Dear design office,

We run regional warehouses and need a self-driving low-lift pallet truck for the long, dull runs between goods-in, racks and dispatch. When the routine fails, a worker on foot must be able to take it over and drive it by hand. We plan on 300 trucks a year, at a middling price.

It carries 1,500 kg with the load centre 600 mm from the heel of the forks. Pallets are Euro pallets to EN 13698-1, entered from the narrow end: two openings, each 100 mm high and 227.5 mm wide, beside a 145 mm middle block. Carry the pallet's feet at least 90 mm off the floor.

Floors are dry indoor concrete with joints, so leave 15 mm under the truck. Laden, it should do 1.3 m/s on the level and start on short 5 % ramps. Over everything that sticks out, with the hand control parked, keep it within 1,700 mm long, 950 mm wide and 2,100 mm high. It must turn within a radius of 1,450 mm. Our goods lift allows 300 kg for the empty truck.

A shift is six hours. Our logs suggest a mean draw of 240 W, and the site standard is 24 V. The truck must recharge without help from a 24 V, 30 A supply within two and a half hours.

It works among people, so it must meet ISO 3691-4.

The builder is a sheet-metal and machine shop. It has no press dies or large injection moulds, and this volume will not pay for them.

Regards,
Warehouse Engineering

# The design

## Where 1,500 kg goes

The payload weighs 1,500 × 9.81 = 14.7 kN. I put one drive wheel 200 mm ahead of the heel and the fork rollers 920 mm behind it. With the forks down, the rollers take 800/1,120 of the load, 10.5 kN, and the wheel 4.2 kN. As the forks rise, the roller arms swing in to 846 mm, and the rollers' share grows to 11.3 kN.

A fork 85 mm high leaves 15 mm in the pallet's opening. At 170 mm wide and 550 mm over both, it has 25 mm to the outer block and 32 mm to the middle one. A lift of 120 mm brings the forks to 205 mm and the pallet's feet to 105 mm.

## Choices that shape the truck

| Question | Taken | Rejected | Why it loses |
|---|---|---|---|
| Moving and turning | one driven, steered wheel | two wheels at different speeds | the fork rollers, 1,120 mm behind, cannot swivel and would be dragged sideways |
| What rises | forks and heel wall | the whole body | the top sensor would climb from 1,860 to 1,980 mm and change its view at every lift |
| Lifting force | hydraulic ram | self-locking screw | 15.7 kN × 20 mm/s = 314 W; at about 30 % efficiency that takes a 1 kW motor, against the pump's 800 W one |
| Rods to the rollers | pulled | pushed | a pushed rod's pin would sit 30 mm above the arm's pivot, at 95 mm, outside an 85 mm fork |
| Hand steering | by wire | arm fixed to the wheel unit | the arm would swing whenever the truck steers itself |

## Keeping the forks level

The heel wall rides on a rocker below and links above, which form a parallelogram. Cranks on the rocker pull a rod in each fork, and the rods swing the roller arms down. One ram therefore lifts both ends.

The rod force governs the linkage. The payload gives 5.26 kN a side × 175 mm reach ÷ 29.6 mm lever = 31 kN, or about 32 kN with the carriage's own weight. Each 20 mm crank pin turns in two bushes 15 mm long: 32,000/(2 × 20 × 15) = 53 MPa. A turnbuckle with right- and left-hand M24 × 2 threads levels each fork; 15 degrees of it moves the tip about 1 mm.

The ram pushes on two ribs, whose feet are welded round a cross tube so that all its walls share the moment.

## What each axis needs and gets

I take the truck as 240 kg, rolling drag as 2 % and the laden drive wheel's load as about 5 kN.

| Axis | Needed | Given |
|---|---|---|
| Traction | level 341 N, 36 N m; ramp 853 + 341 = 1,194 N, 125 N m | 65 N m rated, 190 N m peak |
| Holding on the ramp | 853 N × 0.105 m = 90 N m | 8 N m brake × 21.7 = 173 N m |
| Steering at rest | 0.6 × 5 kN × 25 mm = 75 N m | 108 N m rated, 300 N m peak |
| Lift | 14.7 kN + about 1 kN of moving steel, before friction in the pins | 18 kN rated; relief valve at 160 bar |

Two spur stages, 18:78 and 15:75, give 21.7:1. With a 210 mm wheel, 1.5 m/s needs 2,960 rpm from a 3,000 rpm motor. The ramp exceeds the rated torque, so it must stay short.

The wheel's two 6005 bearings carry about 2.5 kN each before gear and cornering forces. The slewing ring holds 50.9 kN static against about 5 kN, plus a tilting moment of 1,810 N × 0.356 m = 644 N m. Two sprung castors steady the body with 280 to 370 N each over their 10 mm of travel, which leaves the drive wheel its grip when empty.

## A mast beside the hand control

The tiller stands on the centreline, so the sensor mast goes on the left shoulder. That limits the tiller to 75 degrees on the mast's side, with 90 on the other; either stop asks for the wheel's full 90. The grips stop 80 mm from the mast and 35 mm from its display box, where ISO 13854 asks 25 mm for fingers. A whole hand needs 100 mm, so that stop must come sooner, or the box and mast move.

The tablet's holder hangs from a post in front of the mast. Centred on that post it would reach 55 mm past the bumper, and could strike a passer-by in the face. Its foot is therefore screwed on 57 mm off its middle, and the holder ends 2 mm inside the bumper. Its lowest edge is at 1,396 mm and the upright tiller's grips reach 1,295 mm, which leaves 101 mm; ISO 13854 asks 100 mm for a hand.

## Stopping, power and moving cables

Two corner scanners, a bumper edge and two stop buttons feed a safety controller. A stop or the bumper cuts torque, applies the brake and drops the contactor.

The 24 V, 60 Ah battery drops onto a blind-mate dock. Copper pads on the nose take the charging current.

Motor leads rise through a 70 mm bore inside the slewing ring and take the steering in a 340 mm crook. Sensor leads cross the lift in a loop and run to the tips in conduits. The pump's hose makes one bend to the cylinder.

I buy the motors, brake, slewing ring, cylinder, pump, castors, tiller head, battery, sensors and controllers.

## Pieces a sheet-metal shop can make 300 times

| Pieces | Material | Process and what it asks |
|---|---|---|
| Forks, corner shelves, bay walls | S235 | laser, brake; plain bends, welded |
| Heel wall, main plate, lift lugs, links | S355 | laser, the wall also bent; pivot holes and bush seats reamed in line after welding |
| Pivot and crank pins | 42CrMo4 | turned; the heavily loaded ones hardened and ground |
| Gears | 16MnCr5; steering gear 42CrMo4 | hobbed; room for the hob to run out |
| Wheel cheeks | S355 | laser, then seats bored |
| Gear case; hub cap and tiller housing | 6061-T6 | milled; turned |
| Drive wheel hub | cast iron | sand cast, with draft beside the web |
| Tyres | TPU | moulded on grooved, primed cores |
| Nose and side covers | DC01, 2 mm | laser, bent or rolled |
| Deck | ABS | vacuum formed over one tool, 3 degrees draft |
| Tiller base | cast steel | investment cast, then reamed |
| Display box, lamp lenses | ABS, PC | small moulds, 1 degree draft |

## Building and servicing it

Both frames are welded, reamed and coated first. The running gear goes into the carriage. Scanners and pump go in before the drive unit. The carriage, whose heel wall closes the pump's way in from the rear, is then pinned on, followed by the castors, most of the electrics, the mast, side covers, deck, tiller and nose cover, with the battery last.

For a new tyre, the hub cap, end washer, outer cheek and six wheel screws come off and the wheel slides out. One rod releases the 16 kg battery.

## Check against the brief

| Target | Verdict |
|---|---|
| 1,500 kg at 600 mm | 18 kN of lift against 15.7 before friction in the pins; lift and strength to be tested |
| Euro pallet | met; 15 mm above the fork, 25 mm beside it and about 7 mm at the heel's gussets |
| Feet 90 mm clear | met, 105 mm |
| 1.3 m/s laden | met by calculation, 1.5 m/s |
| Start on 5 % | 1,810 N against 1,194 N; grip to be tested |
| 15 mm under the truck | met on unworn tyres, about 17 mm under a lock nut's corner; 2 mm of wear uses up the margin, so change them by then |
| 1,700 × 950 × 2,100 mm | met, 1,515 × 790 × 1,860 mm |
| Turning radius 1,450 mm | met, about 1,295 mm |
| 300 kg | budget 240 kg; to be weighed |
| Six hours | 24 × 60/240 = 6.0 h new and run flat, with no reserve, and 4.8 h once aged to 80 %; needs a larger battery, or charging in breaks if the buyer agrees |
| Recharge in 2.5 h | 60 Ah/30 A = 2 h, or 2.4 h with the electronics drawing 4.8 A, before any taper; to be tested. The cells need about 29 V: the buyer must confirm that the supply gives it, or the truck needs a step-up charger and, as 720 W gives only about 25 A at 29 V, most of its electronics off while it charges |
| Driving by hand | met while the electrics work, since the tiller steers by wire |
| ISO 3691-4 | not shown; open are the risk assessment, performance levels, braking, stability, and detecting people behind the forks, where no scanner looks: one must be added, or the places where the truck backs up fenced off |
| No press dies or large moulds | met |
| Middling price | not costed; quotes and shop hours are needed |

Weak spots that stay open:
- I estimate 205 MPa at the weld toe of the ram's ribs and 160 MPa at the slots in the fork tops. At EN 1993-1-9 class 80 the toe lasts 2,000,000 × (80/205)³ = 119,000 full lifts; if the buyer needs more, the 10 mm ribs must be thickened. The slots' life must be worked out. Both need a fatigue test.
- Gussets at the heel leave a pallet only about 7 mm sideways at the end of its entry.
- The TPU tyres' life under full load is unproven; their heating and wear must be tested before release.
- The castors' mounting pads are kept from turning one way only; each needs a second stop, which isn't in the model yet.

design.py (build123d, millimetres) builds the pieces and their assembly, and ends with product, the parts list, where each made piece names the folder of its shop programs. Its other words: bodies: what moves as one, the first standing still; joins: how the copies of a body hold; joints: a tree, each at 0 in the pose drawn; stops: copies that meet at the end of a range; loops: pins that close a linkage; couples: gears, screws, belts and cables; rolls: how it runs on the floor; springs: their two ends; order: each copy with the way it comes from, and how far; show: about six seconds of the product at work; along: threaded on before the wire is fixed; carries: the load of its use; yearly: how many are made in a year; spec: the ratings, loads, sizes and flows of such a product; drives: what moves each axis; tools: tool points with their payload; harnesses: wires and cables with their ends, holds and runs, cut to length; tolerances: datums, sizes and fits that matter, by piece. Part 1 of 6:

FILE: design.py
"""Autonomous pallet truck for 1500 kg. x runs from the nose to the fork tips and is 0 at the heel wall."""

import functools
import math

from build123d import *


PLAY = 0.04  # a pin under its reamed hole or bush, f7 in H7
TIGHT, K5, N7 = 0.04, 0.012, 0.02  # a bush or plug over its hole, a seat over its bearing's bore, a hole under its bearing or fixed dowel
GEAR_TIGHT = {12: 0.02, 17: 0.03, 24: 0.04}  # a seat over its pressed gear's bore: the grip carries twice the peak torque, and the key is the reserve
LEAD, DRAFT, PLUG_WELD = 0.5, 1, 3  # lead-in chamfer; draft of mouldings; a welded spigot ends so far inside its hole
SQUEEZE = 0.4  # rubber over its hole
CLEAR = {3: 3.4, 4: 4.5, 5: 5.5, 6: 6.6, 8: 9, 10: 11}  # clearance holes, ISO 273
CIRCLIP = {6: (5.7, 0.7), 10: (9.6, 1), 12: (11.5, 1), 16: (15.2, 1), 17: (16.2, 1), 20: (19, 1.2), 24: (22.9, 1.2), 25: (23.9, 1.2)}  # DIN 471: groove, thickness
KEYS = {12: (4, 4, 2.5), 14: (5, 5, 3), 16: (5, 5, 3), 17: (5, 5, 3), 24: (8, 7, 4)}  # DIN 6885: width, height, depth in the shaft
B6002, B6005, B6204 = (15, 32, 9), (25, 47, 12), (20, 47, 14)  # ball bearings: bore, outside, width
PIN_HEAD, PIN_TAIL, PIN_FLOAT = 3, 4, 0.5  # pivot pins: head height, length past the grip, end play
BUTTON_HOLE, BUTTON_DEEP, STOP_DEEP = 22.3, 24, 30  # IEC 60947-5-1
PLUGS = {  # length, width, depth in the socket
    **{f"JST XH {n}": (2.5 * n + 2.3, 5.7, 5) for n in range(2, 7)}, **{f"JST PH {n}": (2 * n + 1.8, 4.5, 4.5) for n in range(2, 11)},
    **{f"Micro-Fit 2x{n}": (3 * n + 0.9, 6.9, 6) for n in range(2, 8)}, "Micro-Fit 2x1": (6.9, 3.9, 6),
    "JST VH 3": (11.9, 8.5, 7), "XT30": (10.2, 5.2, 6), "MR30": (11.7, 5.5, 6), "RJ45": (11.7, 6.6, 13),
}
SIDES = (-1, 1)  # left (the mast's side), right

# Body
HALF, NOSE, NOSE_R, NOSE_ARC, FACET, CORNER_R = 370, -340, 1550, 305, 450, 22  # FACET: the bevelled corners' distance from the origin
SKIN, SKIN_LOW, SKIN_TOP, SEAM, RAIL_REAR = 2, 82, 496, -240, -116
PANEL_REAR = -88  # the wings lap the side panels over the whole lift
STEP_Y, STEP_H = 159, 9  # between the lamps the nose rises into the deck
COVER_TOP = SKIN_TOP - 0.5
SLOT_LOW, SLOT_TOP, SLOT_Y, SLOT_REAR, WINDOW_TOP, WINDOW_Y = 130, 180, 150, -145, 226, 305
BUMPER, BUMPER_LOW, BUMPER_TOP = 25, 48, 81
DECK_TOP, DECK_REAR, DECK_WALL, DECK_BROW, DECK_BEVEL, DECK_DRAFT = 590, -165, 3, 552, 40, 3
SHOULDER_Y, SHOULDER_LOW = 265, 557
POCKET_Z, POCKET_Y, POCKET_X, POCKET_FLARE, DECK_ROUND = 553, 300, (-278, -188), 15, 5
HUMP_R, HUMP_TOP, HUMP_HOLE, HUMP_REAR, HUMP_HALF = 54, 600, 66, -143, 78
STOP_AT, START_AT = (-252, 328), (-209, 332)
DECK_SCREWS = [(-178, y) for y in (-240, -172, 172, 240)]
SHOULDER_SCREW, TAB_T, TAB_X, TAB_FOOT = (-172, 345), 3, -148, 28  # a screw behind each start button
LAMP_Y, LAMP_LOW, LAMP_TOP_W, LAMP_LOW_W, LAMP_BACK = 238, 472, 158, 140, 12
LAMP_BOARD, LAMP_HOLES, LAMP_WALL, LAMP_MID = (140, 24), 128, 2.5, 11
CHARGE_Z, CHARGE_W, CHARGE_H, CHARGE_BACK, CHARGE_T = 237, 160, 66, -332, 10
PAD_W, PAD_H, PAD_T, PAD_Y, PAD_HOLES, HANGER_Y, HANGER_T, HANGER_HOLES = 60, 42, 6, 35, 32, 73, 6, 44
PAD_STUD, PAD_PROUD = 14, 3.5
SIDE_BUTTON_X, SIDE_BUTTON_Z, BUTTON_PLATE_R = -155, (483, 433), 22
VENT_AT, SPEAKER_HOLES, SPEAKER_DEEP = (-207, 448), 76, 22
RAIL_SCREW_Z, RAIL_SCREW_X, PLATE_SCREW_X, COVER_HOLE = 96, (-222, -132), -215, 6
PCB = 1.6

# Forks and carriage
FORK_L, FORK_W, FORK_Y, FORK_TOP, FORK_LOW, FORK_DEEP, FORK_T = 1150, 170, 190, 85, 35, 25, 5  # enters a Euro pallet, EN 13698-1
TIP_X, TIP_W, TIP_LOW, TIP_SENSOR_X = 985, 70, 55, 1125
WINDOW_X, WINDOW_W = (833, 1007), 98
HEEL_T, HEEL_LOW, HEEL_TOP, HEEL_BEND, WING_X, WING_TOP = 6, 30, 580, 8, -110, 550
WING_Y, WING_HOLES = HALF + 2 + HEEL_T, (32, 24)  # the reamers and the heel pin's head pass the holes
PALLET_STOP, PALLET_STOP_T, PALLET_STOP_Z = 50, 12, 126  # they back the closed flaps over a Euro pallet's boards, 100 to 144 high
GUSSET_L, GUSSET_W, GUSSET_Z = 95, 20, 40
HATCH, HATCH_Y, HATCH_Z, HATCH_HOLES = 115, 285, 302, 99
FLAP_PIVOT, FLAP_TILT, FLAP_LONG, FLAP_SHORT, FLAP_SENSOR = (8, 214), 8, 150, 116, (260, 170)
FLAP_OVER, FLAP_SWITCH_X = 0.5, 10.5  # degrees past plumb; the switch's face, 2.5 behind the plumb flap
FLAP_SPRING_L = FLAP_PIVOT[0] + 5 / math.cos(math.radians(FLAP_TILT)) + (FLAP_PIVOT[1] - FLAP_SENSOR[1] - 8) * math.tan(math.radians(FLAP_TILT))
CROSS_Z, CROSS_W, CROSS_H = 119, 40, 30
RIB_EDGE, RIB_KNEE, RIB_COLLAR = -34, 170, 18  # the cylinder ribs' free edge, where it spreads at 45 degrees, and their width round the cross tube
STIFFENER_L, STIFFENER_Y, CONDUIT_D, CONDUIT_Z, CONDUIT_L = 545, 27, 10, 41, 975  # the stiffeners leave room for spanners at the turnbuckle
CONDUIT_Y = FORK_Y + FORK_W / 2 - FORK_T - CONDUIT_D / 2
CAP_FRONT, CAP_HALF, CAP_LOW, CAP_T, CAP_SCREW_X = -94, 55, 540, 5, -22

# Lift linkage, as (x, z) with the forks down
LIFT = 120
HEEL_PIN, LINK_RISE, LEVER_RUN = (-48, 50), 288, 115
FRAME_PIN = (HEEL_PIN[0] - LEVER_RUN, HEEL_PIN[1] + LIFT / 2)
LINK_HEEL, LINK_FRAME = [(x, z + LINK_RISE) for x, z in (HEEL_PIN, FRAME_PIN)]
ROLLER_D, ROLLER_W, ROLLER_CORE, ROLLER_PITCH, CROWN = 80, 76, 64, 84, 0.6
TREAD_KEY = (12, 1)  # the groove that a tyre grips in: width, depth
ARM_PIN, BOGIE_PIN = (745, 65), (920, ROLLER_D / 2)
LEVER_L, ARM_L = math.dist(HEEL_PIN, FRAME_PIN), math.dist(ARM_PIN, BOGIE_PIN)
LEVER_TILT = math.degrees(math.asin(LIFT / 2 / LEVER_L))
ARM_TILT = math.degrees(math.asin((ARM_PIN[1] - BOGIE_PIN[1]) / ARM_L))
ARM_CRANK, ROCKER_CRANK = (32, -70), (30, 35)
LEVER_T, LUG_T, LINK_T, LINK_Y, ARM_T, BOGIE_T, GAP = 15, 20, 8, 300, 15, 8, 1
LEVER_Y = LUG_T / 2 + GAP + LEVER_T / 2
HEEL_FLOAT = 0.2  # the carriage's side play at its shims
INNER_LUG_Y, ROCKER_LUG_Y = FORK_Y - 2 * LEVER_Y, FORK_Y + 2 * LEVER_Y + HEEL_FLOAT  # a lug on each side takes the rod's 32 kN
TUBE_ARM_Y, HEEL_HEAD_Y = INNER_LUG_Y - LEVER_Y, ROCKER_LUG_Y + LUG_T / 2 + 2 * GAP
CRANK_D, CRANK_TIGHT, CRANK_EYE = 20, 0.03, 21  # the crank pin is pressed into the rod and turns in a bush in each lever, at 53 MPa
ARM_IN = ROLLER_W / 2 + 2 * GAP + BOGIE_T
BAR_W, BAR_H, BAR_SPAN, BAR_BEVEL, ARM_GROOVE_D = 16, 30, (-220, 40), 3.5, 17  # bright flat inside each wall of a fork, from the arm pin
BAR_Y = FORK_W / 2 - FORK_T - BAR_W / 2
ARM_SPACER, YOKE_L, YOKE_T = (55, -21), 46, 25
ROD_THREAD, STUD_L, STUD_PLAIN, STUD_IN, BUCKLE_L, BUCKLE_FLATS = (24, 2), 66, 20, 28, 80, 36  # M24 x 2, right and left: 15 degrees of the turnbuckle lift a fork's tip by 1
BUCKLE_BACK = YOKE_L + STUD_L - STUD_IN + BUCKLE_L / 2
ROD_SHORT = 2 * BUCKLE_BACK - YOKE_L
RAM_X, RAM_LOW, RAM_TOP, RAM_LUG_Y, RAM_LUG_T, RAM_RIB_Y, RAM_RIB_T, PORT_Z = -50, 302, 554, 33, 12, 47, 10, 342
LIFT_SENSOR_X, LIFT_SENSOR_Z, SENSOR_PLATE_HOLES = -22, (268, 356), [(-82, 300), (-82, 350)]
LIFT_SENSOR_Y = ROCKER_LUG_Y - LUG_T / 2 - 2
FLAG_LOW, FLAG_TOP, FLAG_GAP = 228, 247, 8  # the rocker lug's top stands so far off the heel wall

# Drive frame
PLATE_LOW, PLATE_T, PLATE_REAR, PLATE_STEP = 369, 12, -16, -172
FLOOR = PLATE_LOW + PLATE_T
SHELF_LOW, SHELF_T, SHELF_REAR = 224, 10, -85
SHELF_TOP = SHELF_LOW + SHELF_T
BULK_X, BULK_T, BULK_BEND, BULK_FLANGE, BAY_Y, BAY_T, BAY_GUSSET_T = -147, 5, 8, -190, 264, 8, 5
RAIL_T, RAIL_LOW, RAIL_TOP, BUMPER_LEAD = 5, 45, SLOT_LOW - SKIN, (-140, 64)
BRIDGE_TOP, BRIDGE_HALF, BRIDGE_T, BRIDGE_W = 548, 86, 8, 108
CASTOR_AT, CASTOR_H, CASTOR_D, CASTOR_TRAIL, CASTOR_HOLES, CASTOR_PAD = (-205, 290), 100, 75, 25, (60, 80), 8  # the wheel swings 9 clear of the skirt rail
SLEEVE_LOW, CASTOR_UP = 178, 10
SCANNER_AT, SCANNER_HOLES, SCANNER_LEAD = (-285, 333), [(12, -17), (12, 17)], (14, 0)
NICHE_WALL = [(-328, 146), (-258, 318), (-140, 364)]
BATTERY_X, BATTERY_HALF, HANDLE_Y, BATTERY_LOCK, LOCK_L = (BULK_X + BULK_T, -22), 260, 180, (-122, 0), 220
DOCK_Y, DOCK_Z, DOCK_W, DOCK_H, DOCK_REACH, DOCK_NOSE, DOCK_PIN = 216, 530, 48, 36, 20, (42, 12, 16), 12  # the battery drops onto the dock's nose and pins

# Drive unit
STEER_X, WHEEL_D, WHEEL_W, WHEEL_CORE, HUB_HALF = -200, 210, 70, 190, 46
WHEEL_PILOT, WHEEL_PCD, WHEEL_BOSS, FLANGE_D, FLANGE_T, SEAL_LAND = 35, 50, 8, 64, 14, 30
AXLE_Z = WHEEL_D / 2
FIRST, FINAL, STEER = (1.5, 18, 78), (2, 15, 75), (2, 20, 100)  # module, pinion's teeth, wheel's teeth
SHIFT, BACKLASH, ROTOR_D, ROTOR_L = 0.3, 0.1, 52, 56
LAY_UP = FINAL[0] * (FINAL[1] + FINAL[2]) / 2
MOTOR_UP = LAY_UP + FIRST[0] * (FIRST[1] + FIRST[2]) / 2
PINION_Y = -STEER[0] * (STEER[1] + STEER[2]) / 2
CHEEK_IN, CHEEK_T, CHEEK_HALF, CHEEK_TOP, CHEEK_SCREW_X, CHEEK_DOWEL_X = 38, 20, 72, 329, 50, 32
CHEEK_OUT = CHEEK_IN + CHEEK_T
CHEEK_SCREWS, CHEEK_DOWELS = [[(s * x, y) for s in SIDES for y in (-CHEEK_IN - CHEEK_T / 2, CHEEK_IN - CHEEK_T / 2)] for x in (CHEEK_SCREW_X, CHEEK_DOWEL_X)]
OUTER_SCREWS, OUTER_DOWELS = [(s * 60, MOTOR_UP + z) for s in SIDES for z in (-42, 26)], [(s * 62, MOTOR_UP - 16) for s in SIDES]  # the outer cheek comes off for a new wheel
BEARING_FLOAT, END_WASHER_T = 0.5, 4  # the outer bearing locates the wheel shaft; the gear side's floats in its seat
FINAL_W, FIRST_AT, FIRST_W, LAY_END = 22, 81, 13, 97  # along the shafts, from the wheel's middle
GEAR_KEY, LAY_KEY = (24, CHEEK_OUT + 14, 32), (17, FIRST_AT + 8, 15)  # the keys' seats: shaft, middle, length
MOTOR_SHAFT, MOTOR_HUB, MOTOR_KEY_L = 12, (22, 25), 22  # the motor pinion's bore, its hub and length over all; its key alone would bear 45 MPa
CASE_STEP, CASE_HIGH, CASE_BOSS, CASE_BOSS_D, CASE_WALL, CASE_DEPTHS = 34, 44, 53, 46, 5, (29, 39.5)
CASE_SEAT, LAY_RELIEF, SEAL_D, MOTOR_SINK, CHEEK_SINK = LAY_END + B6002[2] - CHEEK_OUT + 0.3, (26, 1.2), 40, (11, 7), (14, 9)
CASE_LOW_SCREWS = [(s * x, z) for s in SIDES for x, z in ((55, -67), (82, 36))]
CASE_HIGH_SCREWS = [(s * x, z) for s in SIDES for x, z in ((65, 116), (24, 188))]
CASE_DOWELS = [(-84, -22), (84, -22)]
MOTOR_D, MOTOR_L, MOTOR_PILOT, MOTOR_PCD, BRAKE_D, BRAKE_L, BRAKE_PCD, HUB_CAP_PCD, HUB_CAP_T = 104, 100, 50, 80, 103, 42.8, 90, 60, 13
GEAR_T, SLEW_LOW, SLEW, SLEW_PITCH, SLEW_IN_PCD, SLEW_OUT_PCD, SLEW_N, CABLE_BORE = 18, 345, (80, 165, 22), 124, 97, 148, 10, 70
STOP_R, STOP_ANGLE, REDUCER_PILOT, REDUCER_PCD, REDUCER_SHAFT, PINION_W, PINION_HUB = 89.5, 82, 50, 70, 16, 20, (30, 38)
DRIVER_D, LEAD_TAB_Y, LEAD_TIE_Z, LEAD_SCREWS = 9, -8, 356, [(-42, -22), (42, -22)]

# Tiller
TILLER_X, HINGE, TILLER_DOWN = -268, (-292, 634), 85
BASE_LOW, BASE_FLOOR, BASE_HALF, BASE_IN, BASE_FRONT, BASE_PCD, BASE_ANGLES = 602, 612, 46, 29, -320, 42, (-72, 0, 72)
TUBE_START, TUBE_W, TUBE_D, TUBE_T, TUBE_LEAN, TUBE_RUN, TUBE_R, TUBE_BEND, TUBE_END = (-304, 668), 60, 40, 2, 7.5, 300, 400, 17, 70
HEAD_SOCKET, HEAD_SCREW_Y, HEAD_H, GRIP_Z, GRIP_HALF, GRIP_D = 60, 12, 225, 190, 205, 28
GAS_LOW, GAS_UP, GAS_SHUT, GAS_ROD, KNUCKLE_T, STRUT_BOSS = (-311, 624), 153, 160, 90, 8, 14
HOUSING_LOW, HOUSING_TOP, HOUSING_D, HOUSING_PCD, SHAFT_LOW, RING_Z = 530, 590, 58, 72, 503, 512
FINGER_Z, FINGER_T, PEG_D, PEG_R, PEG_ANGLE, FLATS = 520, 8, 16, 48, 30, 21
SWIVEL = (-90, 75)  # the loop grips stop 80 from the mast and 35 from its box; ISO 13854 asks 25 for fingers
READER_HOLES, RING_PIN = [(-9, 52), (9, 52)], (0, -22)
VANE_R, ZONE_AT, ZONE_SWITCH, ZONE_HOLES = 29, (24.5, 5), (21, 8), (7, 13.5)  # the knuckles' vanes, and the tilt switches' faces from the hinge
ZONE_PLATE_T, ZONE_SCREWS = 3, [(21, -11), (21, 11)]
ZONE_Y, ZONE_LOW = TUBE_W / 2 - TUBE_T - KNUCKLE_T - GAP - ZONE_SWITCH[1] / 2, HINGE[1] + ZONE_AT[1] - ZONE_SWITCH[1] / 2

# Pivot pins: diameter, grip
PINS = {
    "Frame pin": (25, 2 * LEVER_Y + LEVER_T), "Yoke pin": (16, 2 * (ARM_IN + ARM_T)),
    "Link pin": (20, LUG_T + 2 * (GAP + LINK_T)), "Ram pin": (20, 2 * RAM_RIB_Y + RAM_RIB_T), "Barrel pin": (20, 2 * RAM_LUG_Y + RAM_LUG_T),
    "Tiller pin": (16, BASE_HALF - TUBE_W / 2 + TUBE_T + KNUCKLE_T), "Strut pin": (10, TUBE_W),
}

# The heel pins' cross pin, ISO 8752
SPRING_PIN_D = 6  # nominal diameter: that of the drilled hole
SPRING_PIN_L = 40  # length
SPRING_PIN_WALL = 1.2  # wall thickness
SPRING_PIN_CHAMFER = 1.3  # length of the tapered ends
SPRING_PIN_SLOT = 0.72  # slot width, fitted

# Mast
MAST_AT, MAST_D, MAST_W, MAST_T, MAST_LOW, MAST_TOP = (-42, -317), 40, 80, 5, 488, 1833
SOCKET_TOP, SOCKET_SCREW_Z, MAST_SCREW_Y, MAST_FOOT_T = 615, (500, 600), 25, 5
SHELF_Z, MAST_SHELF_T, MAST_SHELF_HALF, MAST_SHELF_FRONT, MAST_SHELF_RIM = (1621, 1733), 12, 50, (-116, -138), 10
LIDAR_X, LIDAR_W, LIDAR_H, LIDAR_HOLES, LEVEL_W, LEVEL_T, LEVEL_HOLES, STANDOFF = -96, 65, 63, (48, 36), 84, 6, 70, 20
LIDAR_Z = SHELF_Z[1] + MAST_SHELF_T + 2 * (STANDOFF + LEVEL_T)
TILT, TILT_AT, TILT_UP, BEACON_AT, BEACON_STUD = 50, (-103, 8), 52, (-75, -41), 16
TILT_HOLES = [(26, -28), (26, 14)]
POST_X, POST_W, POST_LOW, POST_SINK = -80, 30, 1462, 11.2
TABLET_AT, TABLET = (-180, -260, 1480), (9, 254, 160)  # the holder ends 2 inside the bumper, and 101 above the tiller's grips
CRADLE_BACK = TABLET_AT[0] + TABLET[0] / 2 - MAST_AT[0] - POST_X + POST_W / 2
BOX_X, BOX_Y, BOX_Z, BOX_WALL = (-56, 0), (-58, 146), (1285, 1390), 3  # from the mast's axis
BOX_MID = sum(BOX_Z) / 2
SCREEN_Y, SCREEN, CAMERA_Y, CAMERA, KEY_AT = 11, (122, 74), 92, (72, 68), (-37, 92)
CAMERA_TILT, CAMERA_AT, CAMERA_BODY, CAMERA_HOLES, CAMERA_SCREWS = 30, (-24, 20), (64, 26, 22), 14, [(74, -41), (74, 41)]  # it looks down at the pallet
DISPLAY_SOCKET, CAMERA_SOCKET = (30, 16, -12), (-4, -CAMERA_BODY[1] / 2, 4)
MAST_PORT, MAST_OUTLET, MAST_SLOTS = 24, 534, (BOX_MID - 8, 1604, 1654, 1806)

# Electrical units: place of the mounting face, its normal, the way of its length; length, width, height
UNITS = {
    "traction drive": ((BULK_X, 160, 432), (-1, 0, 0), (0, 1, 0), (136, 90, 40)),
    "steering drive": ((-282, -BRIDGE_HALF, 452), (0, -1, 0), (0, 0, 1), (90, 56, 30)),
    "fuse block": ((-252, 222, FLOOR), (0, 0, 1), (0, 1, 0), (96, 26, 48)),
    "main contactor": ((-224, 336, FLOOR), (0, 0, 1), (1, 0, 0), (66, 34, 48)),
    "charge relay": ((-250, 124, FLOOR), (0, 0, 1), (0, 1, 0), (40, 30, 44)),
    "return bar": ((-296, 208, FLOOR), (0, 0, 1), (0, 1, 0), (110, 14, 26)),
    "safety controller": ((-265, -222, FLOOR), (0, 0, 1), (0, 1, 0), (130, 54, 40)),
    "converter": ((-228, -338, FLOOR), (0, 0, 1), (1, 0, 0), (62, 44, 36)),
    "computer": ((-178, -238, SHELF_TOP), (0, 0, 1), (1, 0, 0), (150, 68, 46)),
    "network switch": ((-156, -343, SHELF_TOP), (0, 0, 1), (1, 0, 0), (110, 28, 44)),
    "battery dock": ((BULK_X, DOCK_Y, DOCK_Z), (-1, 0, 0), (0, 1, 0), (60, 44, 26)),
}
EAR, EAR_T = 7, 5.5  # the units' screws stand EAR beyond their ends
STUDS = {  # M6 terminals, in each unit's own frame
    "traction drive": [(x, -36, 40, (0, 0, 1)) for x in (-50, -28, -6, 22, 48)],
    "fuse block": [(x, 13, 40, (0, 1, 0)) for x in (-36, -12, 12, 36)],
    "main contactor": [(x, -17, 42, (0, -1, 0)) for x in (-24, 0, 24)],  # pump, battery, traction
    "charge relay": [(x, 15, 36, (0, 1, 0)) for x in (-10, 10)],
    "return bar": [(x, 7, 18, (0, 1, 0)) for x in (-44, -22, 0, 22, 44)],
    "battery dock": [(x, 22, 16, (0, 1, 0)) for x in (-14, 14)],
    "computer": [(-66, -20, 46, (0, 0, 1))],  # the antenna's SMA socket
}
BARRIERS, BARRIER = (-12, 12), (3, 14, 36)  # ribs on both sides of the contactor's live stud: thickness, reach, height
SOCKETS = {  # plug, and its place on the unit's top
    "traction drive": {"feedback": ("Micro-Fit 2x3", -50, 0), "signals": ("Micro-Fit 2x4", -5, 14), "outlet": ("XT30", 30, 14)},
    "steering drive": {"phases": ("MR30", -30, 0), "feedback": ("JST XH 4", -10, 0), "supply": ("XT30", 10, 0), "signals": ("Micro-Fit 2x4", 30, 0)},
    "main contactor": {"coil": ("Micro-Fit 2x2", -7, -2)},
    "charge relay": {"coil": ("Micro-Fit 2x1", 0, -6)},
    "safety controller": {name: (plug, 18 * k - 54, y) for y, row in (
        (12, (("left scanner", "Micro-Fit 2x4"), ("left stop", "JST XH 4"), ("speed", "Micro-Fit 2x2"), ("right stop", "JST XH 6"), ("right scanner", "Micro-Fit 2x5"), ("outputs", "Micro-Fit 2x3"), ("bumper", "JST XH 2"))),
        (-13, (("tips", "JST PH 2"), ("mode", "JST XH 5"), ("supply", "JST XH 3"), ("service", "JST PH 3"), ("drives", "Micro-Fit 2x6"), ("angle", "JST PH 4"), ("tiller", "Micro-Fit 2x7"))),
    ) for k, (name, plug) in enumerate(row)},
    "converter": {"in": ("XT30", -16, 6), "out": ("JST VH 3", 12, 6), "ignition": ("JST XH 2", 24, -10)},
    "battery dock": {"signals": ("Micro-Fit 2x1", -18, -10)},
    "computer": {"supply": ("Micro-Fit 2x2", -55, 0), "network": ("RJ45", 0, -10)},
    "network switch": {"supply": ("Micro-Fit 2x1", -44, 0), **{f"port {k + 1}": ("RJ45", 20 * k - 22, 0) for k in range(4)}},
}
SWITCH_L, M8_STUB = 27, 6  # M12 x 1 inductive switches; the sensors' M8 sockets, IEC 61076-2-104
PACK_AT, PACK_HOLES, PACK_STUDS, PACK_SOCKET, PACK_PORT = (-170, 243, SHELF_TOP), [(0, -25), (0, 25)], [(-108, 53, 50), (-88, 53, 50)], (-62, 46, 66), (-8, -40, 68)
ADAPTER_L, ELBOW_UP, ELBOW_L = 54, 33, 44  # to the ends of the ferrules; between them the hose makes one bend of R 90
ANTENNA, ANTENNA_Y = (60, 18, 8), -53
IO_AT, IO_BOARD, IO_HOLES, IO_STANDOFF = (-209, 478), (100, 170), (90, 160), 8
IO_PLUGS = {  # the IO board's sockets and their nets from pin 1 on; no two have as many pins
    "J1": "VIN GND",
    "J2": "+24V GND SAFE",
    "J3": "CANH CANL CANH CANL",
    "J4": "+24S PUMP VALVE +24S CHARGE",
    "J5": "+24S GND DOWN +24S GND UP",
    "J6": "+24C GND CANH CANL +24N GND GND",
    "J7": "+24S CALL1 +24S CALL2 +24S START1 +24S LAMP1",
    "J8": "+24S CALL3 +24S START2 +24S LAMP2 +24S GND VOICE",
    "J9": "+24S GND CANH CANL +5V GND ANGLE +24S GND CENTRE",
    "J10": "+24S GND FLAP1 +24S GND TIP1 +24S GND FLAP2 +24S GND TIP2",
    "J11": "+24S GND CANH CANL +24S KEY +24S MODE +24S BEACON +24S GND GND",
}
LEAD_HOLE, CABLE_HOLE, CABLE_HOLES = 8, 32, [(-305, 112), (-274, 302), (-218, -262), (-305, -136)]
X, Y, Z, NX, NY, NZ = [1, 0, 0], [0, 1, 0], [0, 0, 1], [-1, 0, 0], [0, -1, 0], [0, 0, -1]
TIE_H, TRUNK_Z, HEEL_WAY = 5, 563, (-19, 160)
TIES = {  # tie mounts: the copy that carries it, its place, the face's normal, the bundle's way
    **{f"top {k + 1}": ("Bulkhead-1", (BULK_X, y, TRUNK_Z), NX, Y) for k, y in enumerate((-125, 0, 115, 253))},
    "traction": ("Bulkhead-1", (BULK_X, 62, 524), NX, Y),
    "front": ("Main plate-1", (-324, 0, FLOOR), Z, Y),
    "left front": ("Main plate-1", (-304, -222, FLOOR), Z, Y),
    "charge": ("Main plate-1", (-318, 20, PLATE_LOW), NZ, Y),
    "bridge": ("Tiller bridge-1", (-275, BRIDGE_T - BRIDGE_HALF, 425), Y, X),
    "mast": ("Bay wall-1", (-125, -BAY_Y - BAY_T, 540), NY, X),
    "network high": ("Bay wall-1", (-135, -BAY_Y - BAY_T, 510), NY, X),
    "network low": ("Main plate-1", (-200, -340, PLATE_LOW), NZ, X),
    "box": ("Display box-1", (MAST_AT[0] - MAST_D / 2 - BOX_WALL, -288, 1342), NX, Y),
    "left bay": ("Frame cheek-1", (-190, -FORK_Y - LUG_T / 2, 347), NY, X),
    "loop": ("Frame cheek-1", (-112, LUG_T / 2 - FORK_Y, 272), Y, X),
    "bumper low": ("Frame cheek-1", (-252, LUG_T / 2 - FORK_Y, 110), Y, Z),
    "bumper high": ("Frame cheek-1", (-280, LUG_T / 2 - FORK_Y, 290), Y, Z),
    "heel": ("Heel wall-1", (-HEEL_T, -105, 212), NX, Y),
    "left heel": ("Heel wall-1", (-HEEL_T, -150, HEEL_WAY[1]), NX, Y),
    "middle heel": ("Heel wall-1", (-HEEL_T, 0, HEEL_WAY[1]), NX, Y),
    "right heel": ("Heel wall-1", (-HEEL_T, 138, HEEL_WAY[1]), NX, Y),
    **{f"tip {k + 1}": (f"Tip plate-{k + 1}", (1035, s * (FORK_Y + 52), FORK_TOP - FORK_T), NZ, X) for k, s in enumerate(SIDES)},
}

UP = (Align.CENTER, Align.CENTER, Align.MIN)
DOWN = (Align.CENTER, Align.CENTER, Align.MAX)


def polar(r, degrees, about=(0, 0)):
    return about[0] + r * math.cos(math.radians(degrees)), about[1] + r * math.sin(math.radians(degrees))


def less(a, b):
    return tuple(p - q for p, q in zip(a, b))


def heading(a, b):
    return math.degrees(math.atan2(b[1] - a[1], b[0] - a[0]))


def circle_of(diameter, count, start=0, about=(0, 0)):
    return [polar(diameter / 2, start + 360 * k / count, about) for k in range(count)]


def grid(dx, dy, about=(0, 0)):
    return [(about[0] + i * dx / 2, about[1] + j * dy / 2) for i in SIDES for j in SIDES]


CRANK_PIN = polar(*ROCKER_CRANK, HEEL_PIN)
YOKE_PIN = polar(*ARM_CRANK, ARM_PIN)
ROD_L, ROD_TILT = math.dist(CRANK_PIN, YOKE_PIN), -heading(CRANK_PIN, YOKE_PIN)
GAS_TOP = polar(GAS_UP, 90 - TUBE_LEAN, TUBE_START)
GAS_L = math.dist(GAS_LOW, GAS_TOP)
BEND_START = polar(TUBE_RUN, 90 - TUBE_LEAN, TUBE_START)
BEND_END = polar(TUBE_R, TUBE_BEND - TUBE_LEAN, polar(TUBE_R, 180 - TUBE_LEAN, BEND_START))
HEAD_AT = polar(TUBE_END - HEAD_SOCKET, 90 + TUBE_BEND - TUBE_LEAN, BEND_END)
TIP_R = ((FORK_L - TIP_X) ** 2 + ((FORK_W - TIP_W) / 2) ** 2) / (FORK_W - TIP_W)
SHOULDER_SLOPE = (DECK_TOP - SHOULDER_LOW) / (HALF - SHOULDER_Y)


# Sketches and features that many pieces share


def outline(*corners):
    """A face through corners (u, v), or (u, v, radius) where they are rounded."""
    with BuildSketch(mode=Mode.PRIVATE) as face:
        points = [c[:2] for c in corners]
        anticlockwise = sum(a[0] * b[1] - a[1] * b[0] for a, b in zip(points, points[1:] + points[:1])) > 0
        Polygon(*(points if anticlockwise else points[::-1]), align=None)
        for u, v, r in (c for c in corners if len(c) > 2):
            fillet(face.vertices().sort_by_distance((u, v, 0))[0], r)
    return face.sketch


def both_sides(*corners):
    """Corners on the +u side, followed by their mirror images."""
    return [*corners, *[(-c[0], *c[1:]) for c in corners[::-1]]]


def lobes(*circles):
    """A lever's face: circles (u, v, radius), anticlockwise, joined by their tangents."""
    pairs = list(zip(circles, circles[1:] + circles[:1]))
    normals = [heading(a, b) - math.degrees(math.acos((a[2] - b[2]) / math.dist(a[:2], b[:2]))) for a, b in pairs]
    with BuildSketch(mode=Mode.PRIVATE) as face:
        with BuildLine():
            for (a, b), before, after in zip(pairs, normals[-1:] + normals, normals):
                ThreePointArc(polar(a[2], before, a), polar(a[2], before + (after - before) % 360 / 2, a), polar(a[2], after, a))
                Line(polar(a[2], after, a), polar(b[2], after, b))
        make_face()
    return face.sketch


def bent(points, t, r):
    """The section of a bent sheet: it lies to the left of the points, t thick, with inside radius r."""
    ways = [heading(a, b) for a, b in zip(points, points[1:])]
    near, far = [points[0]], [polar(t, ways[0] + 90, points[0])]
    for p, a, b in zip(points[1:], ways, ways[1:]):
        turn = (b - a + 180) % 360 - 180
        near.append((*p, r + t * (turn > 0)))
        far.append((*polar(t / math.cos(math.radians(turn / 2)), a + turn / 2 + 90, p), r + t * (turn < 0)))
    return outline(*near, points[-1], polar(t, ways[-1] + 90, points[-1]), *far[::-1])


def discs(*groups):
    """Circles in groups of (diameter, centres)."""
    with BuildSketch(mode=Mode.PRIVATE) as face:
        for d, centres in groups:
            with Locations(*centres):
                Circle(d / 2)
    return face.sketch


def window(u0, u1, v0, v1, r=0):
    return outline(*[(u, v, r) if r else (u, v) for u, v in ((u0, v0), (u1, v0), (u1, v1), (u0, v1))])


def plate(face, t, *holes, cuts=()):
    """A flat piece on z = 0, with holes in groups of (diameter, centres) and other cut-outs."""
    with BuildPart(mode=Mode.PRIVATE) as piece:
        with BuildSketch():
            add(face)
            for cut in (*cuts, *[discs(group) for group in holes]):
                add(cut, mode=Mode.SUBTRACT)
        extrude(amount=t)
    return piece.part


def turned(*corners):
    """A piece revolved about z through corners (diameter, z), or (diameter, z, chamfer)."""
    with BuildPart(mode=Mode.PRIVATE) as piece:
        with BuildSketch(Plane.XZ) as half:
            add(outline(*[(c[0] / 2, c[1]) for c in corners]))
            for d, z, size in (c for c in corners if len(c) > 2):
                chamfer(half.vertices().sort_by_distance((d / 2, z, 0))[0], size)
        revolve(axis=Axis.Z)
    return piece.part


def ring(bore, d, length):
    return turned((bore, 0), (d, 0), (d, length), (bore, length))


def blind(d, depth):
    """A drilled hole from z = 0 downward, with the drill's point."""
    return turned((0, 0), (d, 0), (d, -depth), (0, -depth - 0.3 * d))


def groove(d, z, shaft=None):
    """Corners of a circlip's groove that begins at z."""
    root, t = CIRCLIP[d]
    return (shaft or d, z), (root, z), (root, z + t + 0.1), (shaft or d, z + t + 0.1)


def box_tube(w, h, wall, length):
    return plate(window(-w / 2, w / 2, -h / 2, h / 2, 2 * wall), length, cuts=[window(wall - w / 2, w / 2 - wall, wall - h / 2, h / 2 - wall, wall)])


def facing(at, way, along=None):
    """A place whose z points that way."""
    return Plane(at, along or ((0, 1, 0) if abs(way[0]) == 1 else (0, 0, 1) if way[0] else (1, 0, 0)), way).location


def across(xz, y, way=-1, turn=0):
    """A place on an axis across the truck. With way -1 a piece's x and y are the truck's x and z."""
    return facing((xz[0], y, xz[1]), (0, way, 0)) * Rot(0, 0, turn)


def upright(y, t, xz=(0, 0), turn=0):
    """The place of a plate of thickness t that stands along the truck, with its middle at y."""
    return across(xz, y + t / 2, -1, turn)


def nose_x(y, inset=0):
    return NOSE + NOSE_R - math.sqrt((NOSE_R - inset) ** 2 - y**2)


def on_nose(y, z):
    """A place on the nose: z outward, y upward."""
    out = Vector(nose_x(y) - NOSE - NOSE_R, y, 0).normalized()
    return Plane((nose_x(y), y, z), Vector(0, 0, 1).cross(out), out).location


def on_facet(side, z):
    """The middle of a bevelled corner, z outward."""
    y = HALF - 19
    return facing((y - FACET * math.sqrt(2), side * y, z), (-math.sqrt(0.5), side * math.sqrt(0.5), 0))


def plan(inset, rear):
    """The body from above: bowed nose, bevelled corners, straight sides."""
    slope = math.degrees(math.asin(NOSE_ARC / NOSE_R))
    end = polar(NOSE_R - inset, 180 - slope, (NOSE + NOSE_R, 0))
    reach, run = (FACET - inset) * math.sqrt(2), polar(1, 90 - slope)
    first = polar((reach + end[0] - end[1]) / (run[1] - run[0]), 90 - slope, end)
    side = [end, first, (HALF - inset - reach, HALF - inset), (rear, HALF - inset)]
    with BuildSketch(mode=Mode.PRIVATE) as face:
        with BuildLine():
            Polyline(*side, *[(x, -y) for x, y in side[::-1]])
            ThreePointArc((end[0], -end[1]), (NOSE + inset, 0), end)
        make_face()
        fillet([face.vertices().sort_by_distance((x, s * y, 0))[0] for x, y in side[1:3] for s in SIDES], max(CORNER_R - inset, 6))
    return face.sketch


def band(outer, inner, rear):
    """A strip that follows the body, between two insets."""
    return plan(outer, rear) - plan(inner, rear + 1)


def toothed(module, teeth, shift=0):
    """An involute gear's face, 20 degrees, with a tooth on +x."""
    angle, pitch = math.radians(20), module * teeth / 2
    base, tip, root = pitch * math.cos(angle), pitch + module * (1 + shift), pitch - module * (1.25 - shift)
    involute = lambda a: math.tan(a) - a
    thick = module * (math.pi / 2 + 2 * shift * math.tan(angle)) - BACKLASH
    half = lambda r: math.degrees(thick / 2 / pitch + involute(angle) - involute(math.acos(min(base / r, 1))))
    radii = [root + (tip - root) * k / 5 for k in range(6)]
    edges = []
    for at in (360 * k / teeth for k in range(teeth)):
        rise, fall = [[Vector(polar(r, at + s * half(r))) for r in radii] for s in SIDES]
        edges += [Edge.make_spline(rise), Edge.make_three_point_arc(rise[-1], polar(tip, at), fall[-1]), Edge.make_spline(fall[::-1])]
        edges.append(Edge.make_three_point_arc(fall[0], polar(root, at + 180 / teeth), polar(root, at + 360 / teeth - half(root))))
    return Face(Wire(edges))


def keyway(d):
    """The keyway of a hub, on +x."""
    w, h, sunk = KEYS[d]
    return window(0, d / 2 + h - sunk + 0.3, -w / 2, w / 2)


def socket(plug):
    """The room of a plug under z = 0, with its row of pins along y."""
    length, width, depth = PLUGS[plug]
    with BuildPart(mode=Mode.PRIVATE) as room:
        Box(width + 0.6, length + 0.6, depth + 0.5, align=DOWN)
    return room.part


# Covers


def lamp_face(more=0):
    high = SKIN_TOP - LAMP_LOW
    return outline(*both_sides((LAMP_LOW_W / 2 + more, -more, 3), (LAMP_TOP_W / 2 + more, high + more)))


def nose_step(more):
    """Its flanks run on from the lamps' inner ends."""
    return outline(*both_sides((STEP_Y + 8 + more, SKIN_TOP - 20), (STEP_Y - 3 + more, COVER_TOP + STEP_H + more, 5 + more)))


def make_nose_cover():
    centre = (NOSE + NOSE_R, 0)
    with BuildPart() as cover:
        extrude(Pos(0, 0, SKIN_LOW) * band(0, SKIN, SEAM), COVER_TOP + STEP_H - SKIN_LOW, (0, 0, 1))
        extrude(Plane.YZ * (window(-HALF - 1, HALF + 1, COVER_TOP, DECK_TOP) - nose_step(0)), NOSE - 1, (1, 0, 0), mode=Mode.SUBTRACT)
        for s in SIDES:
            for y, rear, top in ((SLOT_Y, SEAM, SLOT_TOP), (WINDOW_Y, SEAM - 14, WINDOW_TOP)):  # the scanner's slot and window
                outer, inner = [polar(NOSE_R + d, 180 - s * math.degrees(math.asin(y / NOSE_R)), centre) for d in (10, -10)]
                cut = outline(outer, inner, (rear, inner[1]), (rear, s * (HALF + 5)), (outer[0], s * (HALF + 5)))
                extrude(Pos(0, 0, SLOT_LOW) * cut, top - SLOT_LOW, mode=Mode.SUBTRACT)
            extrude(on_nose(s * LAMP_Y, LAMP_LOW) * lamp_face(0.3), 10, both=True, mode=Mode.SUBTRACT)
            with Locations(on_facet(s, RAIL_SCREW_Z), on_facet(s, PLATE_LOW + PLATE_T / 2)):
                Cylinder(COVER_HOLE / 2, 10, mode=Mode.SUBTRACT)
        with BuildSketch(Plane(on_nose(0, CHARGE_Z))):
            RectangleRounded(CHARGE_W + 3, CHARGE_H + 3, 7)
        extrude(amount=10, both=True, mode=Mode.SUBTRACT)
    return cover.part


def side_panel(shoulder_rear, vents):
    """The right side's panel, with the sloping shoulder bent over from it."""
    inner = BAY_Y + BAY_T + 1
    section = bent([(HALF, SKIN_LOW), (HALF, SHOULDER_LOW), (inner, SHOULDER_LOW + (HALF - inner) * SHOULDER_SLOPE)], SKIN, SKIN)
    front = DECK_REAR + 1
    with BuildPart() as panel:
        extrude(Plane.YZ.offset(SEAM + 1) * section, shoulder_rear - SEAM - 1)
        with BuildSketch(Plane.XZ):
            add(outline((SEAM, COVER_TOP), (front - 20, COVER_TOP), (front, COVER_TOP + 20), (front, HUMP_TOP), (SEAM, HUMP_TOP)))
            add(window(PANEL_REAR, 10, 0, SHOULDER_LOW - 25, 5))
            add(window(SEAM - 10, SLOT_REAR, SLOT_LOW, SLOT_TOP, 4))
            add(discs((BUTTON_HOLE, [(SIDE_BUTTON_X, z) for z in SIDE_BUTTON_Z]), (16, [LINK_FRAME])))
            add(discs((COVER_HOLE, [(PLATE_SCREW_X, PLATE_LOW + PLATE_T / 2), *[(x, RAIL_SCREW_Z) for x in RAIL_SCREW_X]])))
            if vents:
                with Locations(VENT_AT):
                    with GridLocations(0, 13, 1, 5):
                        SlotOverall(46, 5)
                    with GridLocations(0, SPEAKER_HOLES, 1, 2):
                        Circle(CLEAR[4] / 2)
        extrude(amount=-HALF - 1, mode=Mode.SUBTRACT)
    return panel.part


def make_right_panel():
    return side_panel(-HEEL_T - 6, True)


def make_left_panel():
    return mirror(side_panel(MAST_AT[0] - MAST_D / 2 - 6, False), Plane.XZ)


def on_shoulder(side):
    """The seat of a screw in the deck's sloping shoulder, z outward."""
    x, y = SHOULDER_SCREW
    return facing((x, side * y, SHOULDER_LOW + (HALF - y) * SHOULDER_SLOPE), (0, side * SHOULDER_SLOPE, 1))


def make_deck_tab():
    """Drawn for the right side, about its foot's middle. Its flange runs both ways, so that it serves the left too.."""
    reach, wall = TAB_X - SHOULDER_SCREW[0], HALF - SKIN
    seat = Pos(-TAB_X, 0) * on_shoulder(1) * Pos(0, 0, -DECK_WALL)
    under = lambda y: (y, seat.position.Z - (y - seat.position.Y) * SHOULDER_SLOPE)
    with BuildPart() as tab:
        extrude(Plane.YZ * bent([(wall, SHOULDER_LOW - 28), under(wall), under(seat.position.Y - 8)], TAB_T, TAB_T), reach + 6, both=True)
        for s in SIDES:
            extrude(seat * window(reach + s * TAB_FOOT / 2, reach + s * 2 * reach, 9, 60, 2), 40, both=True, mode=Mode.SUBTRACT)
        with Locations(seat, Pos(2 * reach, 0) * seat):
            Cylinder(2.5, 4 * TAB_T, mode=Mode.SUBTRACT)
    return tab.part


def make_button_plate():
    """The right side's two buttons clamp it."""
    centres = [(SIDE_BUTTON_X, z) for z in SIDE_BUTTON_Z]
    return plate(lobes(*[(*at, BUTTON_PLATE_R) for at in centres]), SKIN, (BUTTON_HOLE, centres))


def corner_angle(part, edge):
    a, b = [face.normal_at(edge @ 0.5) for face in part.faces() if edge in face.edges()]
    return a.get_angle(b)


def button_pocket(side, more):
    """It opens toward the bevelled corner."""
    front, rear, inner = POCKET_X[0] - more * math.tan(math.radians(45 - POCKET_FLARE / 2)), POCKET_X[1] + more, POCKET_Y - more
    x, y = polar(120, 90 + POCKET_FLARE, (front, inner))
    return outline((front, side * inner, 16 + more), (rear, side * inner, 16 + more), (rear, side * y), (x, side * y))


def deck_body(inset, rear=HUMP_REAR, low=SKIN_TOP):
    """The deck as a solid, inset from its outer skin."""
    lean = math.tan(math.radians(DECK_DRAFT))
    top, brow = DECK_TOP - inset, DECK_BROW - 0.45 * inset
    levels = [(low, inset + (low - SKIN_TOP) * lean), (top, inset + (top - SKIN_TOP) * lean)]
    crease = SHOULDER_Y - 0.15 * inset
    with BuildPart(mode=Mode.PRIVATE) as body:
        loft([Pos(0, 0, z) * plan(d, rear).face() for z, d in levels], ruled=True)
        rim = NOSE_R - inset - (brow - SKIN_TOP) * lean
        ridge = rim - (top - brow) * DECK_BEVEL / (DECK_TOP - DECK_BROW)
        bevel = outline((2 * rim - ridge, 2 * brow - top), (ridge, top, 40 - inset), (ridge - 60, top), (ridge - 60, top + 5), (2 * rim - ridge, top + 5))
        revolve(Pos(NOSE + NOSE_R, 0) * Rot(0, 0, 160) * (Plane.XZ * bevel), Axis((NOSE + NOSE_R, 0, 0), (0, 0, 1)), 40, mode=Mode.SUBTRACT)
        for s in SIDES:
            shoulder = outline((s * (crease - 20), top + 20 * SHOULDER_SLOPE), (s * (crease + 120), top - 120 * SHOULDER_SLOPE), (s * (crease + 120), top + 20))
            extrude(Plane.YZ * shoulder, NOSE - 10, mode=Mode.SUBTRACT)
            pockets = [(POCKET_Z - inset, 0.7 * inset), (POCKET_Z - inset + 40, 0.7 * inset + 14)]
            loft([Pos(0, 0, z) * button_pocket(s, d).face() for z, d in pockets], mode=Mode.SUBTRACT)
        humps = [(DECK_BROW - inset, HUMP_R + 11 - 0.8 * inset, 47 + inset / 2), (HUMP_TOP - inset, HUMP_R - 0.8 * inset, 6 + inset / 2)]
        loft([Pos(0, 0, z) * lobes((TILLER_X, 0, r), (DECK_REAR + 60, 0, r + flare)).face() for z, r, flare in humps])
        fillet(body.edges().group_by(Axis.Z)[-1], DECK_ROUND - inset)
        split(bisect_by=Plane.YZ.offset(rear), keep=Keep.BOTTOM)
        rims = [e for e in body.edges() if POCKET_Z - inset - 0.5 < e.center().Z and abs(e.center().Y) > POCKET_Y - 15 and e.center().X < rear - 1]
        fillet([e for e in rims if corner_angle(body.part, e) > (45 if e.center().Z > POCKET_Z - inset + 0.5 else 75)], DECK_ROUND - inset)
    return body.part


def deck_holes():
    buttons = [(x, s * y) for x, y in (STOP_AT, START_AT) for s in SIDES]
    return (HUMP_HOLE, [(TILLER_X, 0)]), (BUTTON_HOLE, buttons), (CLEAR[6], [(SHOULDER_SCREW[0], s * SHOULDER_SCREW[1]) for s in SIDES]), (CLEAR[6], DECK_SCREWS)


def deck_trim(side):
    """What is cut away beside the hump, which runs on to the battery."""
    return outline((DECK_REAR, side * (HUMP_HALF + 10), 10), (HUMP_REAR + 22, side * (HUMP_HALF - 10), 10), (HUMP_REAR + 22, side * (HALF + 20), 10), (DECK_REAR, side * (HALF + 20), 10))


def make_deck():
    with BuildPart() as deck:
        add(deck_body(0))
        add(deck_body(DECK_WALL, HUMP_REAR + 5, SKIN_TOP - 5), mode=Mode.SUBTRACT)
        for s in SIDES:
            extrude(deck_trim(s), HUMP_TOP, mode=Mode.SUBTRACT)
        extrude(Plane.YZ.offset(NOSE - 1) * nose_step(0.5), 16, mode=Mode.SUBTRACT)
        extrude(Pos(0, 0, POCKET_Z - 10) * discs(*deck_holes()), 70, mode=Mode.SUBTRACT)
        corner = outline((DECK_REAR - 20, SKIN_TOP), (DECK_REAR, SKIN_TOP), (DECK_REAR, SKIN_TOP + 20))
        extrude(Plane.XZ * corner, HALF + 1, both=True, mode=Mode.SUBTRACT)
    return deck.part


def lens_body(inset):
    """The lens as a solid, inset from its outer skin: a flange that is glued behind the nose, the face that shows, and its rib."""
    high = COVER_TOP - LAMP_LOW - inset
    flange = window(inset - LAMP_TOP_W / 2 - 4, LAMP_TOP_W / 2 + 4 - inset, inset - 8, high, 3 - inset)
    rib = window(4 - LAMP_LOW_W / 2, LAMP_LOW_W / 2 - 4, 9, 15, 2)
    with BuildPart(mode=Mode.PRIVATE) as body:
        for face, proud in ((flange, -SKIN - 0.1), (lamp_face(-inset) & window(-100, 100, inset, high), 2), *[(rib, 3)] * (inset == 0)):
            bow = extrude(Plane.XZ * discs((2 * (NOSE_R + proud - inset), [(0, -NOSE_R)])), 50, both=True, mode=Mode.PRIVATE)
            add(extrude(Pos(0, 0, -LAMP_BACK) * face, 2 * LAMP_BACK, (0, 0, 1), taper=DRAFT, mode=Mode.PRIVATE) & bow)
    return body.part


def make_lamp_lens():
    screws = [(s * LAMP_HOLES / 2, LAMP_MID) for s in SIDES]
    with BuildPart() as lens:
        add(lens_body(0))
        add(lens_body(LAMP_WALL), mode=Mode.SUBTRACT)
        for d, places in ((5.4, screws), (2.5, [(0, LAMP_MID + s * 6) for s in SIDES])):  # bosses and posts for the board
            with Locations(*[(*at, -LAMP_BACK) for at in places]):
                Cone(d / 2, d / 2 + 0.2, LAMP_BACK, align=UP)
        extrude(Pos(0, 0, -LAMP_BACK) * discs((2.3, screws)), 10, mode=Mode.SUBTRACT)
    return lens.part


def make_lamp_board():
    w, h = LAMP_BOARD
    return plate(window(-w / 2, w / 2, -h / 2, h / 2), PCB, (3.2, [(s * LAMP_HOLES / 2, 0) for s in SIDES]))


def make_bumper():
    with BuildPart() as edge:
        extrude(Pos(0, 0, BUMPER_LOW) * plan(-BUMPER, RAIL_REAR - 4), BUMPER_TOP - BUMPER_LOW, (0, 0, 1))
        fillet([e for e in edge.edges() if e.center().X < RAIL_REAR - 5 and abs(e.tangent_at(0.5).Z) < 0.5], 11)
        extrude(plan(SKIN, 0), BUMPER_TOP + 1, (0, 0, 1), mode=Mode.SUBTRACT)
    return edge.part


def make_charging_insulator():
    pads = [(s * PAD_Y, 0) for s in SIDES]
    with BuildPart() as block:
        add(plate(window(-CHARGE_W / 2, CHARGE_W / 2, -CHARGE_H / 2, CHARGE_H / 2, 6), CHARGE_T,
                  (CLEAR[5], [(x + s * PAD_HOLES / 2, 0) for x, _ in pads for s in SIDES]), (PAD_STUD + 1, pads), (5, grid(2 * HANGER_Y, HANGER_HOLES))))
        with BuildSketch(Plane.XY.offset(CHARGE_T)):
            with Locations(*pads):
                RectangleRounded(PAD_W + 0.6, PAD_H + 0.6, 5.3)
        extrude(amount=1 - PAD_T, mode=Mode.SUBTRACT)
    return block.part


def make_charging_pad():
    return plate(window(-PAD_W / 2, PAD_W / 2, -PAD_H / 2, PAD_H / 2, 5), PAD_T, (5, [(s * PAD_HOLES / 2, 0) for s in SIDES]))


def make_pad_stud():
    """It is brazed to the pad's back and stands through the insulator."""
    back = PAD_T - CHARGE_T - 1 - PAD_PROUD
    return turned((5, 0), (PAD_STUD, 0), (PAD_STUD, back), (5, back))

def make_niche_floor():
    first, _, last = NICHE_WALL
    behind = outline((NOSE, first[1] - 4), (-260, first[1] - 4, 5), (-260, 250, 20), (-247, 312, 10), (last[0] + 5, last[1] - 8), (last[0] + 5, HALF), (NOSE, HALF))
    return plate(plan(SKIN + 0.5, 0) & behind, SKIN)


def make_niche_wall():
    return plate(bent(NICHE_WALL, SKIN, SKIN), SLOT_TOP - SLOT_LOW - 1)


# Fork carriage


def make_heel_wall():
    section = bent([(WING_X, -WING_Y), (0, -WING_Y), (0, WING_Y), (WING_X, WING_Y)], HEEL_T, HEEL_BEND)
    flat = WING_Y - HEEL_T - HEEL_BEND - 2
    with BuildPart() as wall:
        extrude(Pos(0, 0, HEEL_LOW) * section, WING_TOP - HEEL_LOW)
        extrude(Plane.YZ * outline(*both_sides((flat, WING_TOP), (SHOULDER_Y, HEEL_TOP, 30))), -HEEL_T)
        with BuildSketch(Plane.YZ):
            for s in SIDES:
                add(window(s * FORK_Y - STIFFENER_Y, s * FORK_Y + STIFFENER_Y, 0, FORK_TOP - 2, 3))  # the pull rod and its crank pass here
                add(window(s * (HATCH_Y - 41), s * (HATCH_Y - 1), HATCH_Z - 20, HATCH_Z + 42, 6))  # reaches the link's pin
                add(discs((4, grid(HATCH_HOLES, HATCH_HOLES, (s * HATCH_Y, HATCH_Z))), (12, [(s * FLAP_SENSOR[0], FLAP_SENSOR[1])])))
                add(discs((LEAD_HOLE, [(s * CONDUIT_Y, CONDUIT_Z)])))
            with Locations((-305, 460)):
                SlotOverall(66, 16)
            add(discs((10, [(0, RAM_TOP)])))
        extrude(amount=-HEEL_T, mode=Mode.SUBTRACT)
        extrude(Plane.XZ * discs(*zip(WING_HOLES, ([HEEL_PIN], [LINK_HEEL]))), WING_Y, both=True, mode=Mode.SUBTRACT)
    return wall.part


def make_fork():
    half = FORK_W / 2
    section = bent([(half, FORK_DEEP), (half, FORK_TOP), (-half, FORK_TOP), (-half, FORK_DEEP)], FORK_T, FORK_T)
    with BuildPart() as fork:
        extrude(Plane.YZ * section, TIP_X)
        with BuildSketch(Plane.XZ):
            add(outline((0, FORK_DEEP), (ARM_PIN[0] - 35, FORK_DEEP), (ARM_PIN[0] - 65, FORK_LOW), (0, FORK_LOW)))
            add(discs((20, [ARM_PIN])))
        extrude(amount=half, both=True, mode=Mode.SUBTRACT)
        with BuildSketch(Plane.XY.offset(FORK_TOP)):
            add(window(*WINDOW_X, -WINDOW_W / 2, WINDOW_W / 2, 12))
            for s in SIDES:  # the arm's bosses show through these
                add(window(ARM_PIN[0] - 24, ARM_PIN[0] + 24, s * (ARM_IN - 2), s * (ARM_IN + ARM_T + 2), 3))
        extrude(amount=-FORK_T, mode=Mode.SUBTRACT)
    return fork.part


def make_fork_gusset():
    return plate(outline((0, 0), (GUSSET_L, 0), (GUSSET_L, FORK_T), (0, GUSSET_W)), FORK_T)


def make_pallet_stop():
    return block(PALLET_STOP, PALLET_STOP, PALLET_STOP_T, 6)


def make_tip_plate():
    with BuildPart() as tip:
        with BuildSketch():
            add(window(0, FORK_L - TIP_X, -FORK_W, FORK_W))
            for s in SIDES:
                add(discs((2 * TIP_R, [(0, s * (TIP_R - FORK_W / 2))])), mode=Mode.INTERSECT)
            add(window(-50, WINDOW_X[1] - TIP_X, -WINDOW_W / 2, WINDOW_W / 2, 12), mode=Mode.SUBTRACT)
            add(discs((4, [(TIP_SENSOR_X - TIP_X, s * 12) for s in SIDES])), mode=Mode.SUBTRACT)
        extrude(amount=FORK_T)
    return tip.part


def make_right_tip_side():
    centre, length = (0, FORK_W / 2 - TIP_R), FORK_L - TIP_X
    with BuildPart() as side:
        with BuildSketch(Plane.YZ):
            add(window(FORK_W / 2 - FORK_T, FORK_W / 2, FORK_DEEP, FORK_TOP - FORK_T))
        revolve(axis=Axis((*centre, 0), (0, 0, -1)), revolution_arc=math.degrees(math.asin(length / TIP_R)))
        chord = Plane.XZ.rotated((0, 0, -math.degrees(math.asin(length / TIP_R)) * 0.6))
        ramp = outline((12, FORK_DEEP), (150, FORK_DEEP), (150, TIP_LOW))  # rides over a pallet's bottom board
        extrude(chord * ramp, FORK_W, both=True, mode=Mode.SUBTRACT)
    return side.part


def make_left_tip_side():
    return mirror(make_right_tip_side(), Plane.XZ)


def make_heel_cover():
    return plate(window(-HATCH / 2, HATCH / 2, -HATCH / 2, HATCH / 2, 5), SKIN, (CLEAR[4], grid(HATCH_HOLES, HATCH_HOLES)))


def make_right_flap():
    """About its pivot, hanging plumb. The ledge on top and the lip below meet the heel wall and stop it."""
    ledge = (FLAP_PIVOT[0] - 12 * math.sin(math.radians(FLAP_TILT))) / math.cos(math.radians(FLAP_TILT))
    lip = FLAP_PIVOT[0] - FLAP_LONG * math.sin(math.radians(FLAP_OVER))
    with BuildPart() as flap:
        extrude(Plane.XZ * bent([(-lip, -FLAP_LONG), (5 + SKIN, -FLAP_LONG), (5 + SKIN, 12), (-ledge, 12)], SKIN, SKIN), HATCH / 2, both=True)
        over_fork = window(-HATCH, FORK_Y + FORK_W / 2 + 4 - HATCH_Y, -FLAP_LONG - 10, -FLAP_SHORT, 4)
        extrude(Plane.YZ * over_fork, 10, both=True, mode=Mode.SUBTRACT)
    return flap.part


def make_left_flap():
    return mirror(make_right_flap(), Plane.XZ)


def make_flap_tube():
    return ring(6.4, 10, HATCH)
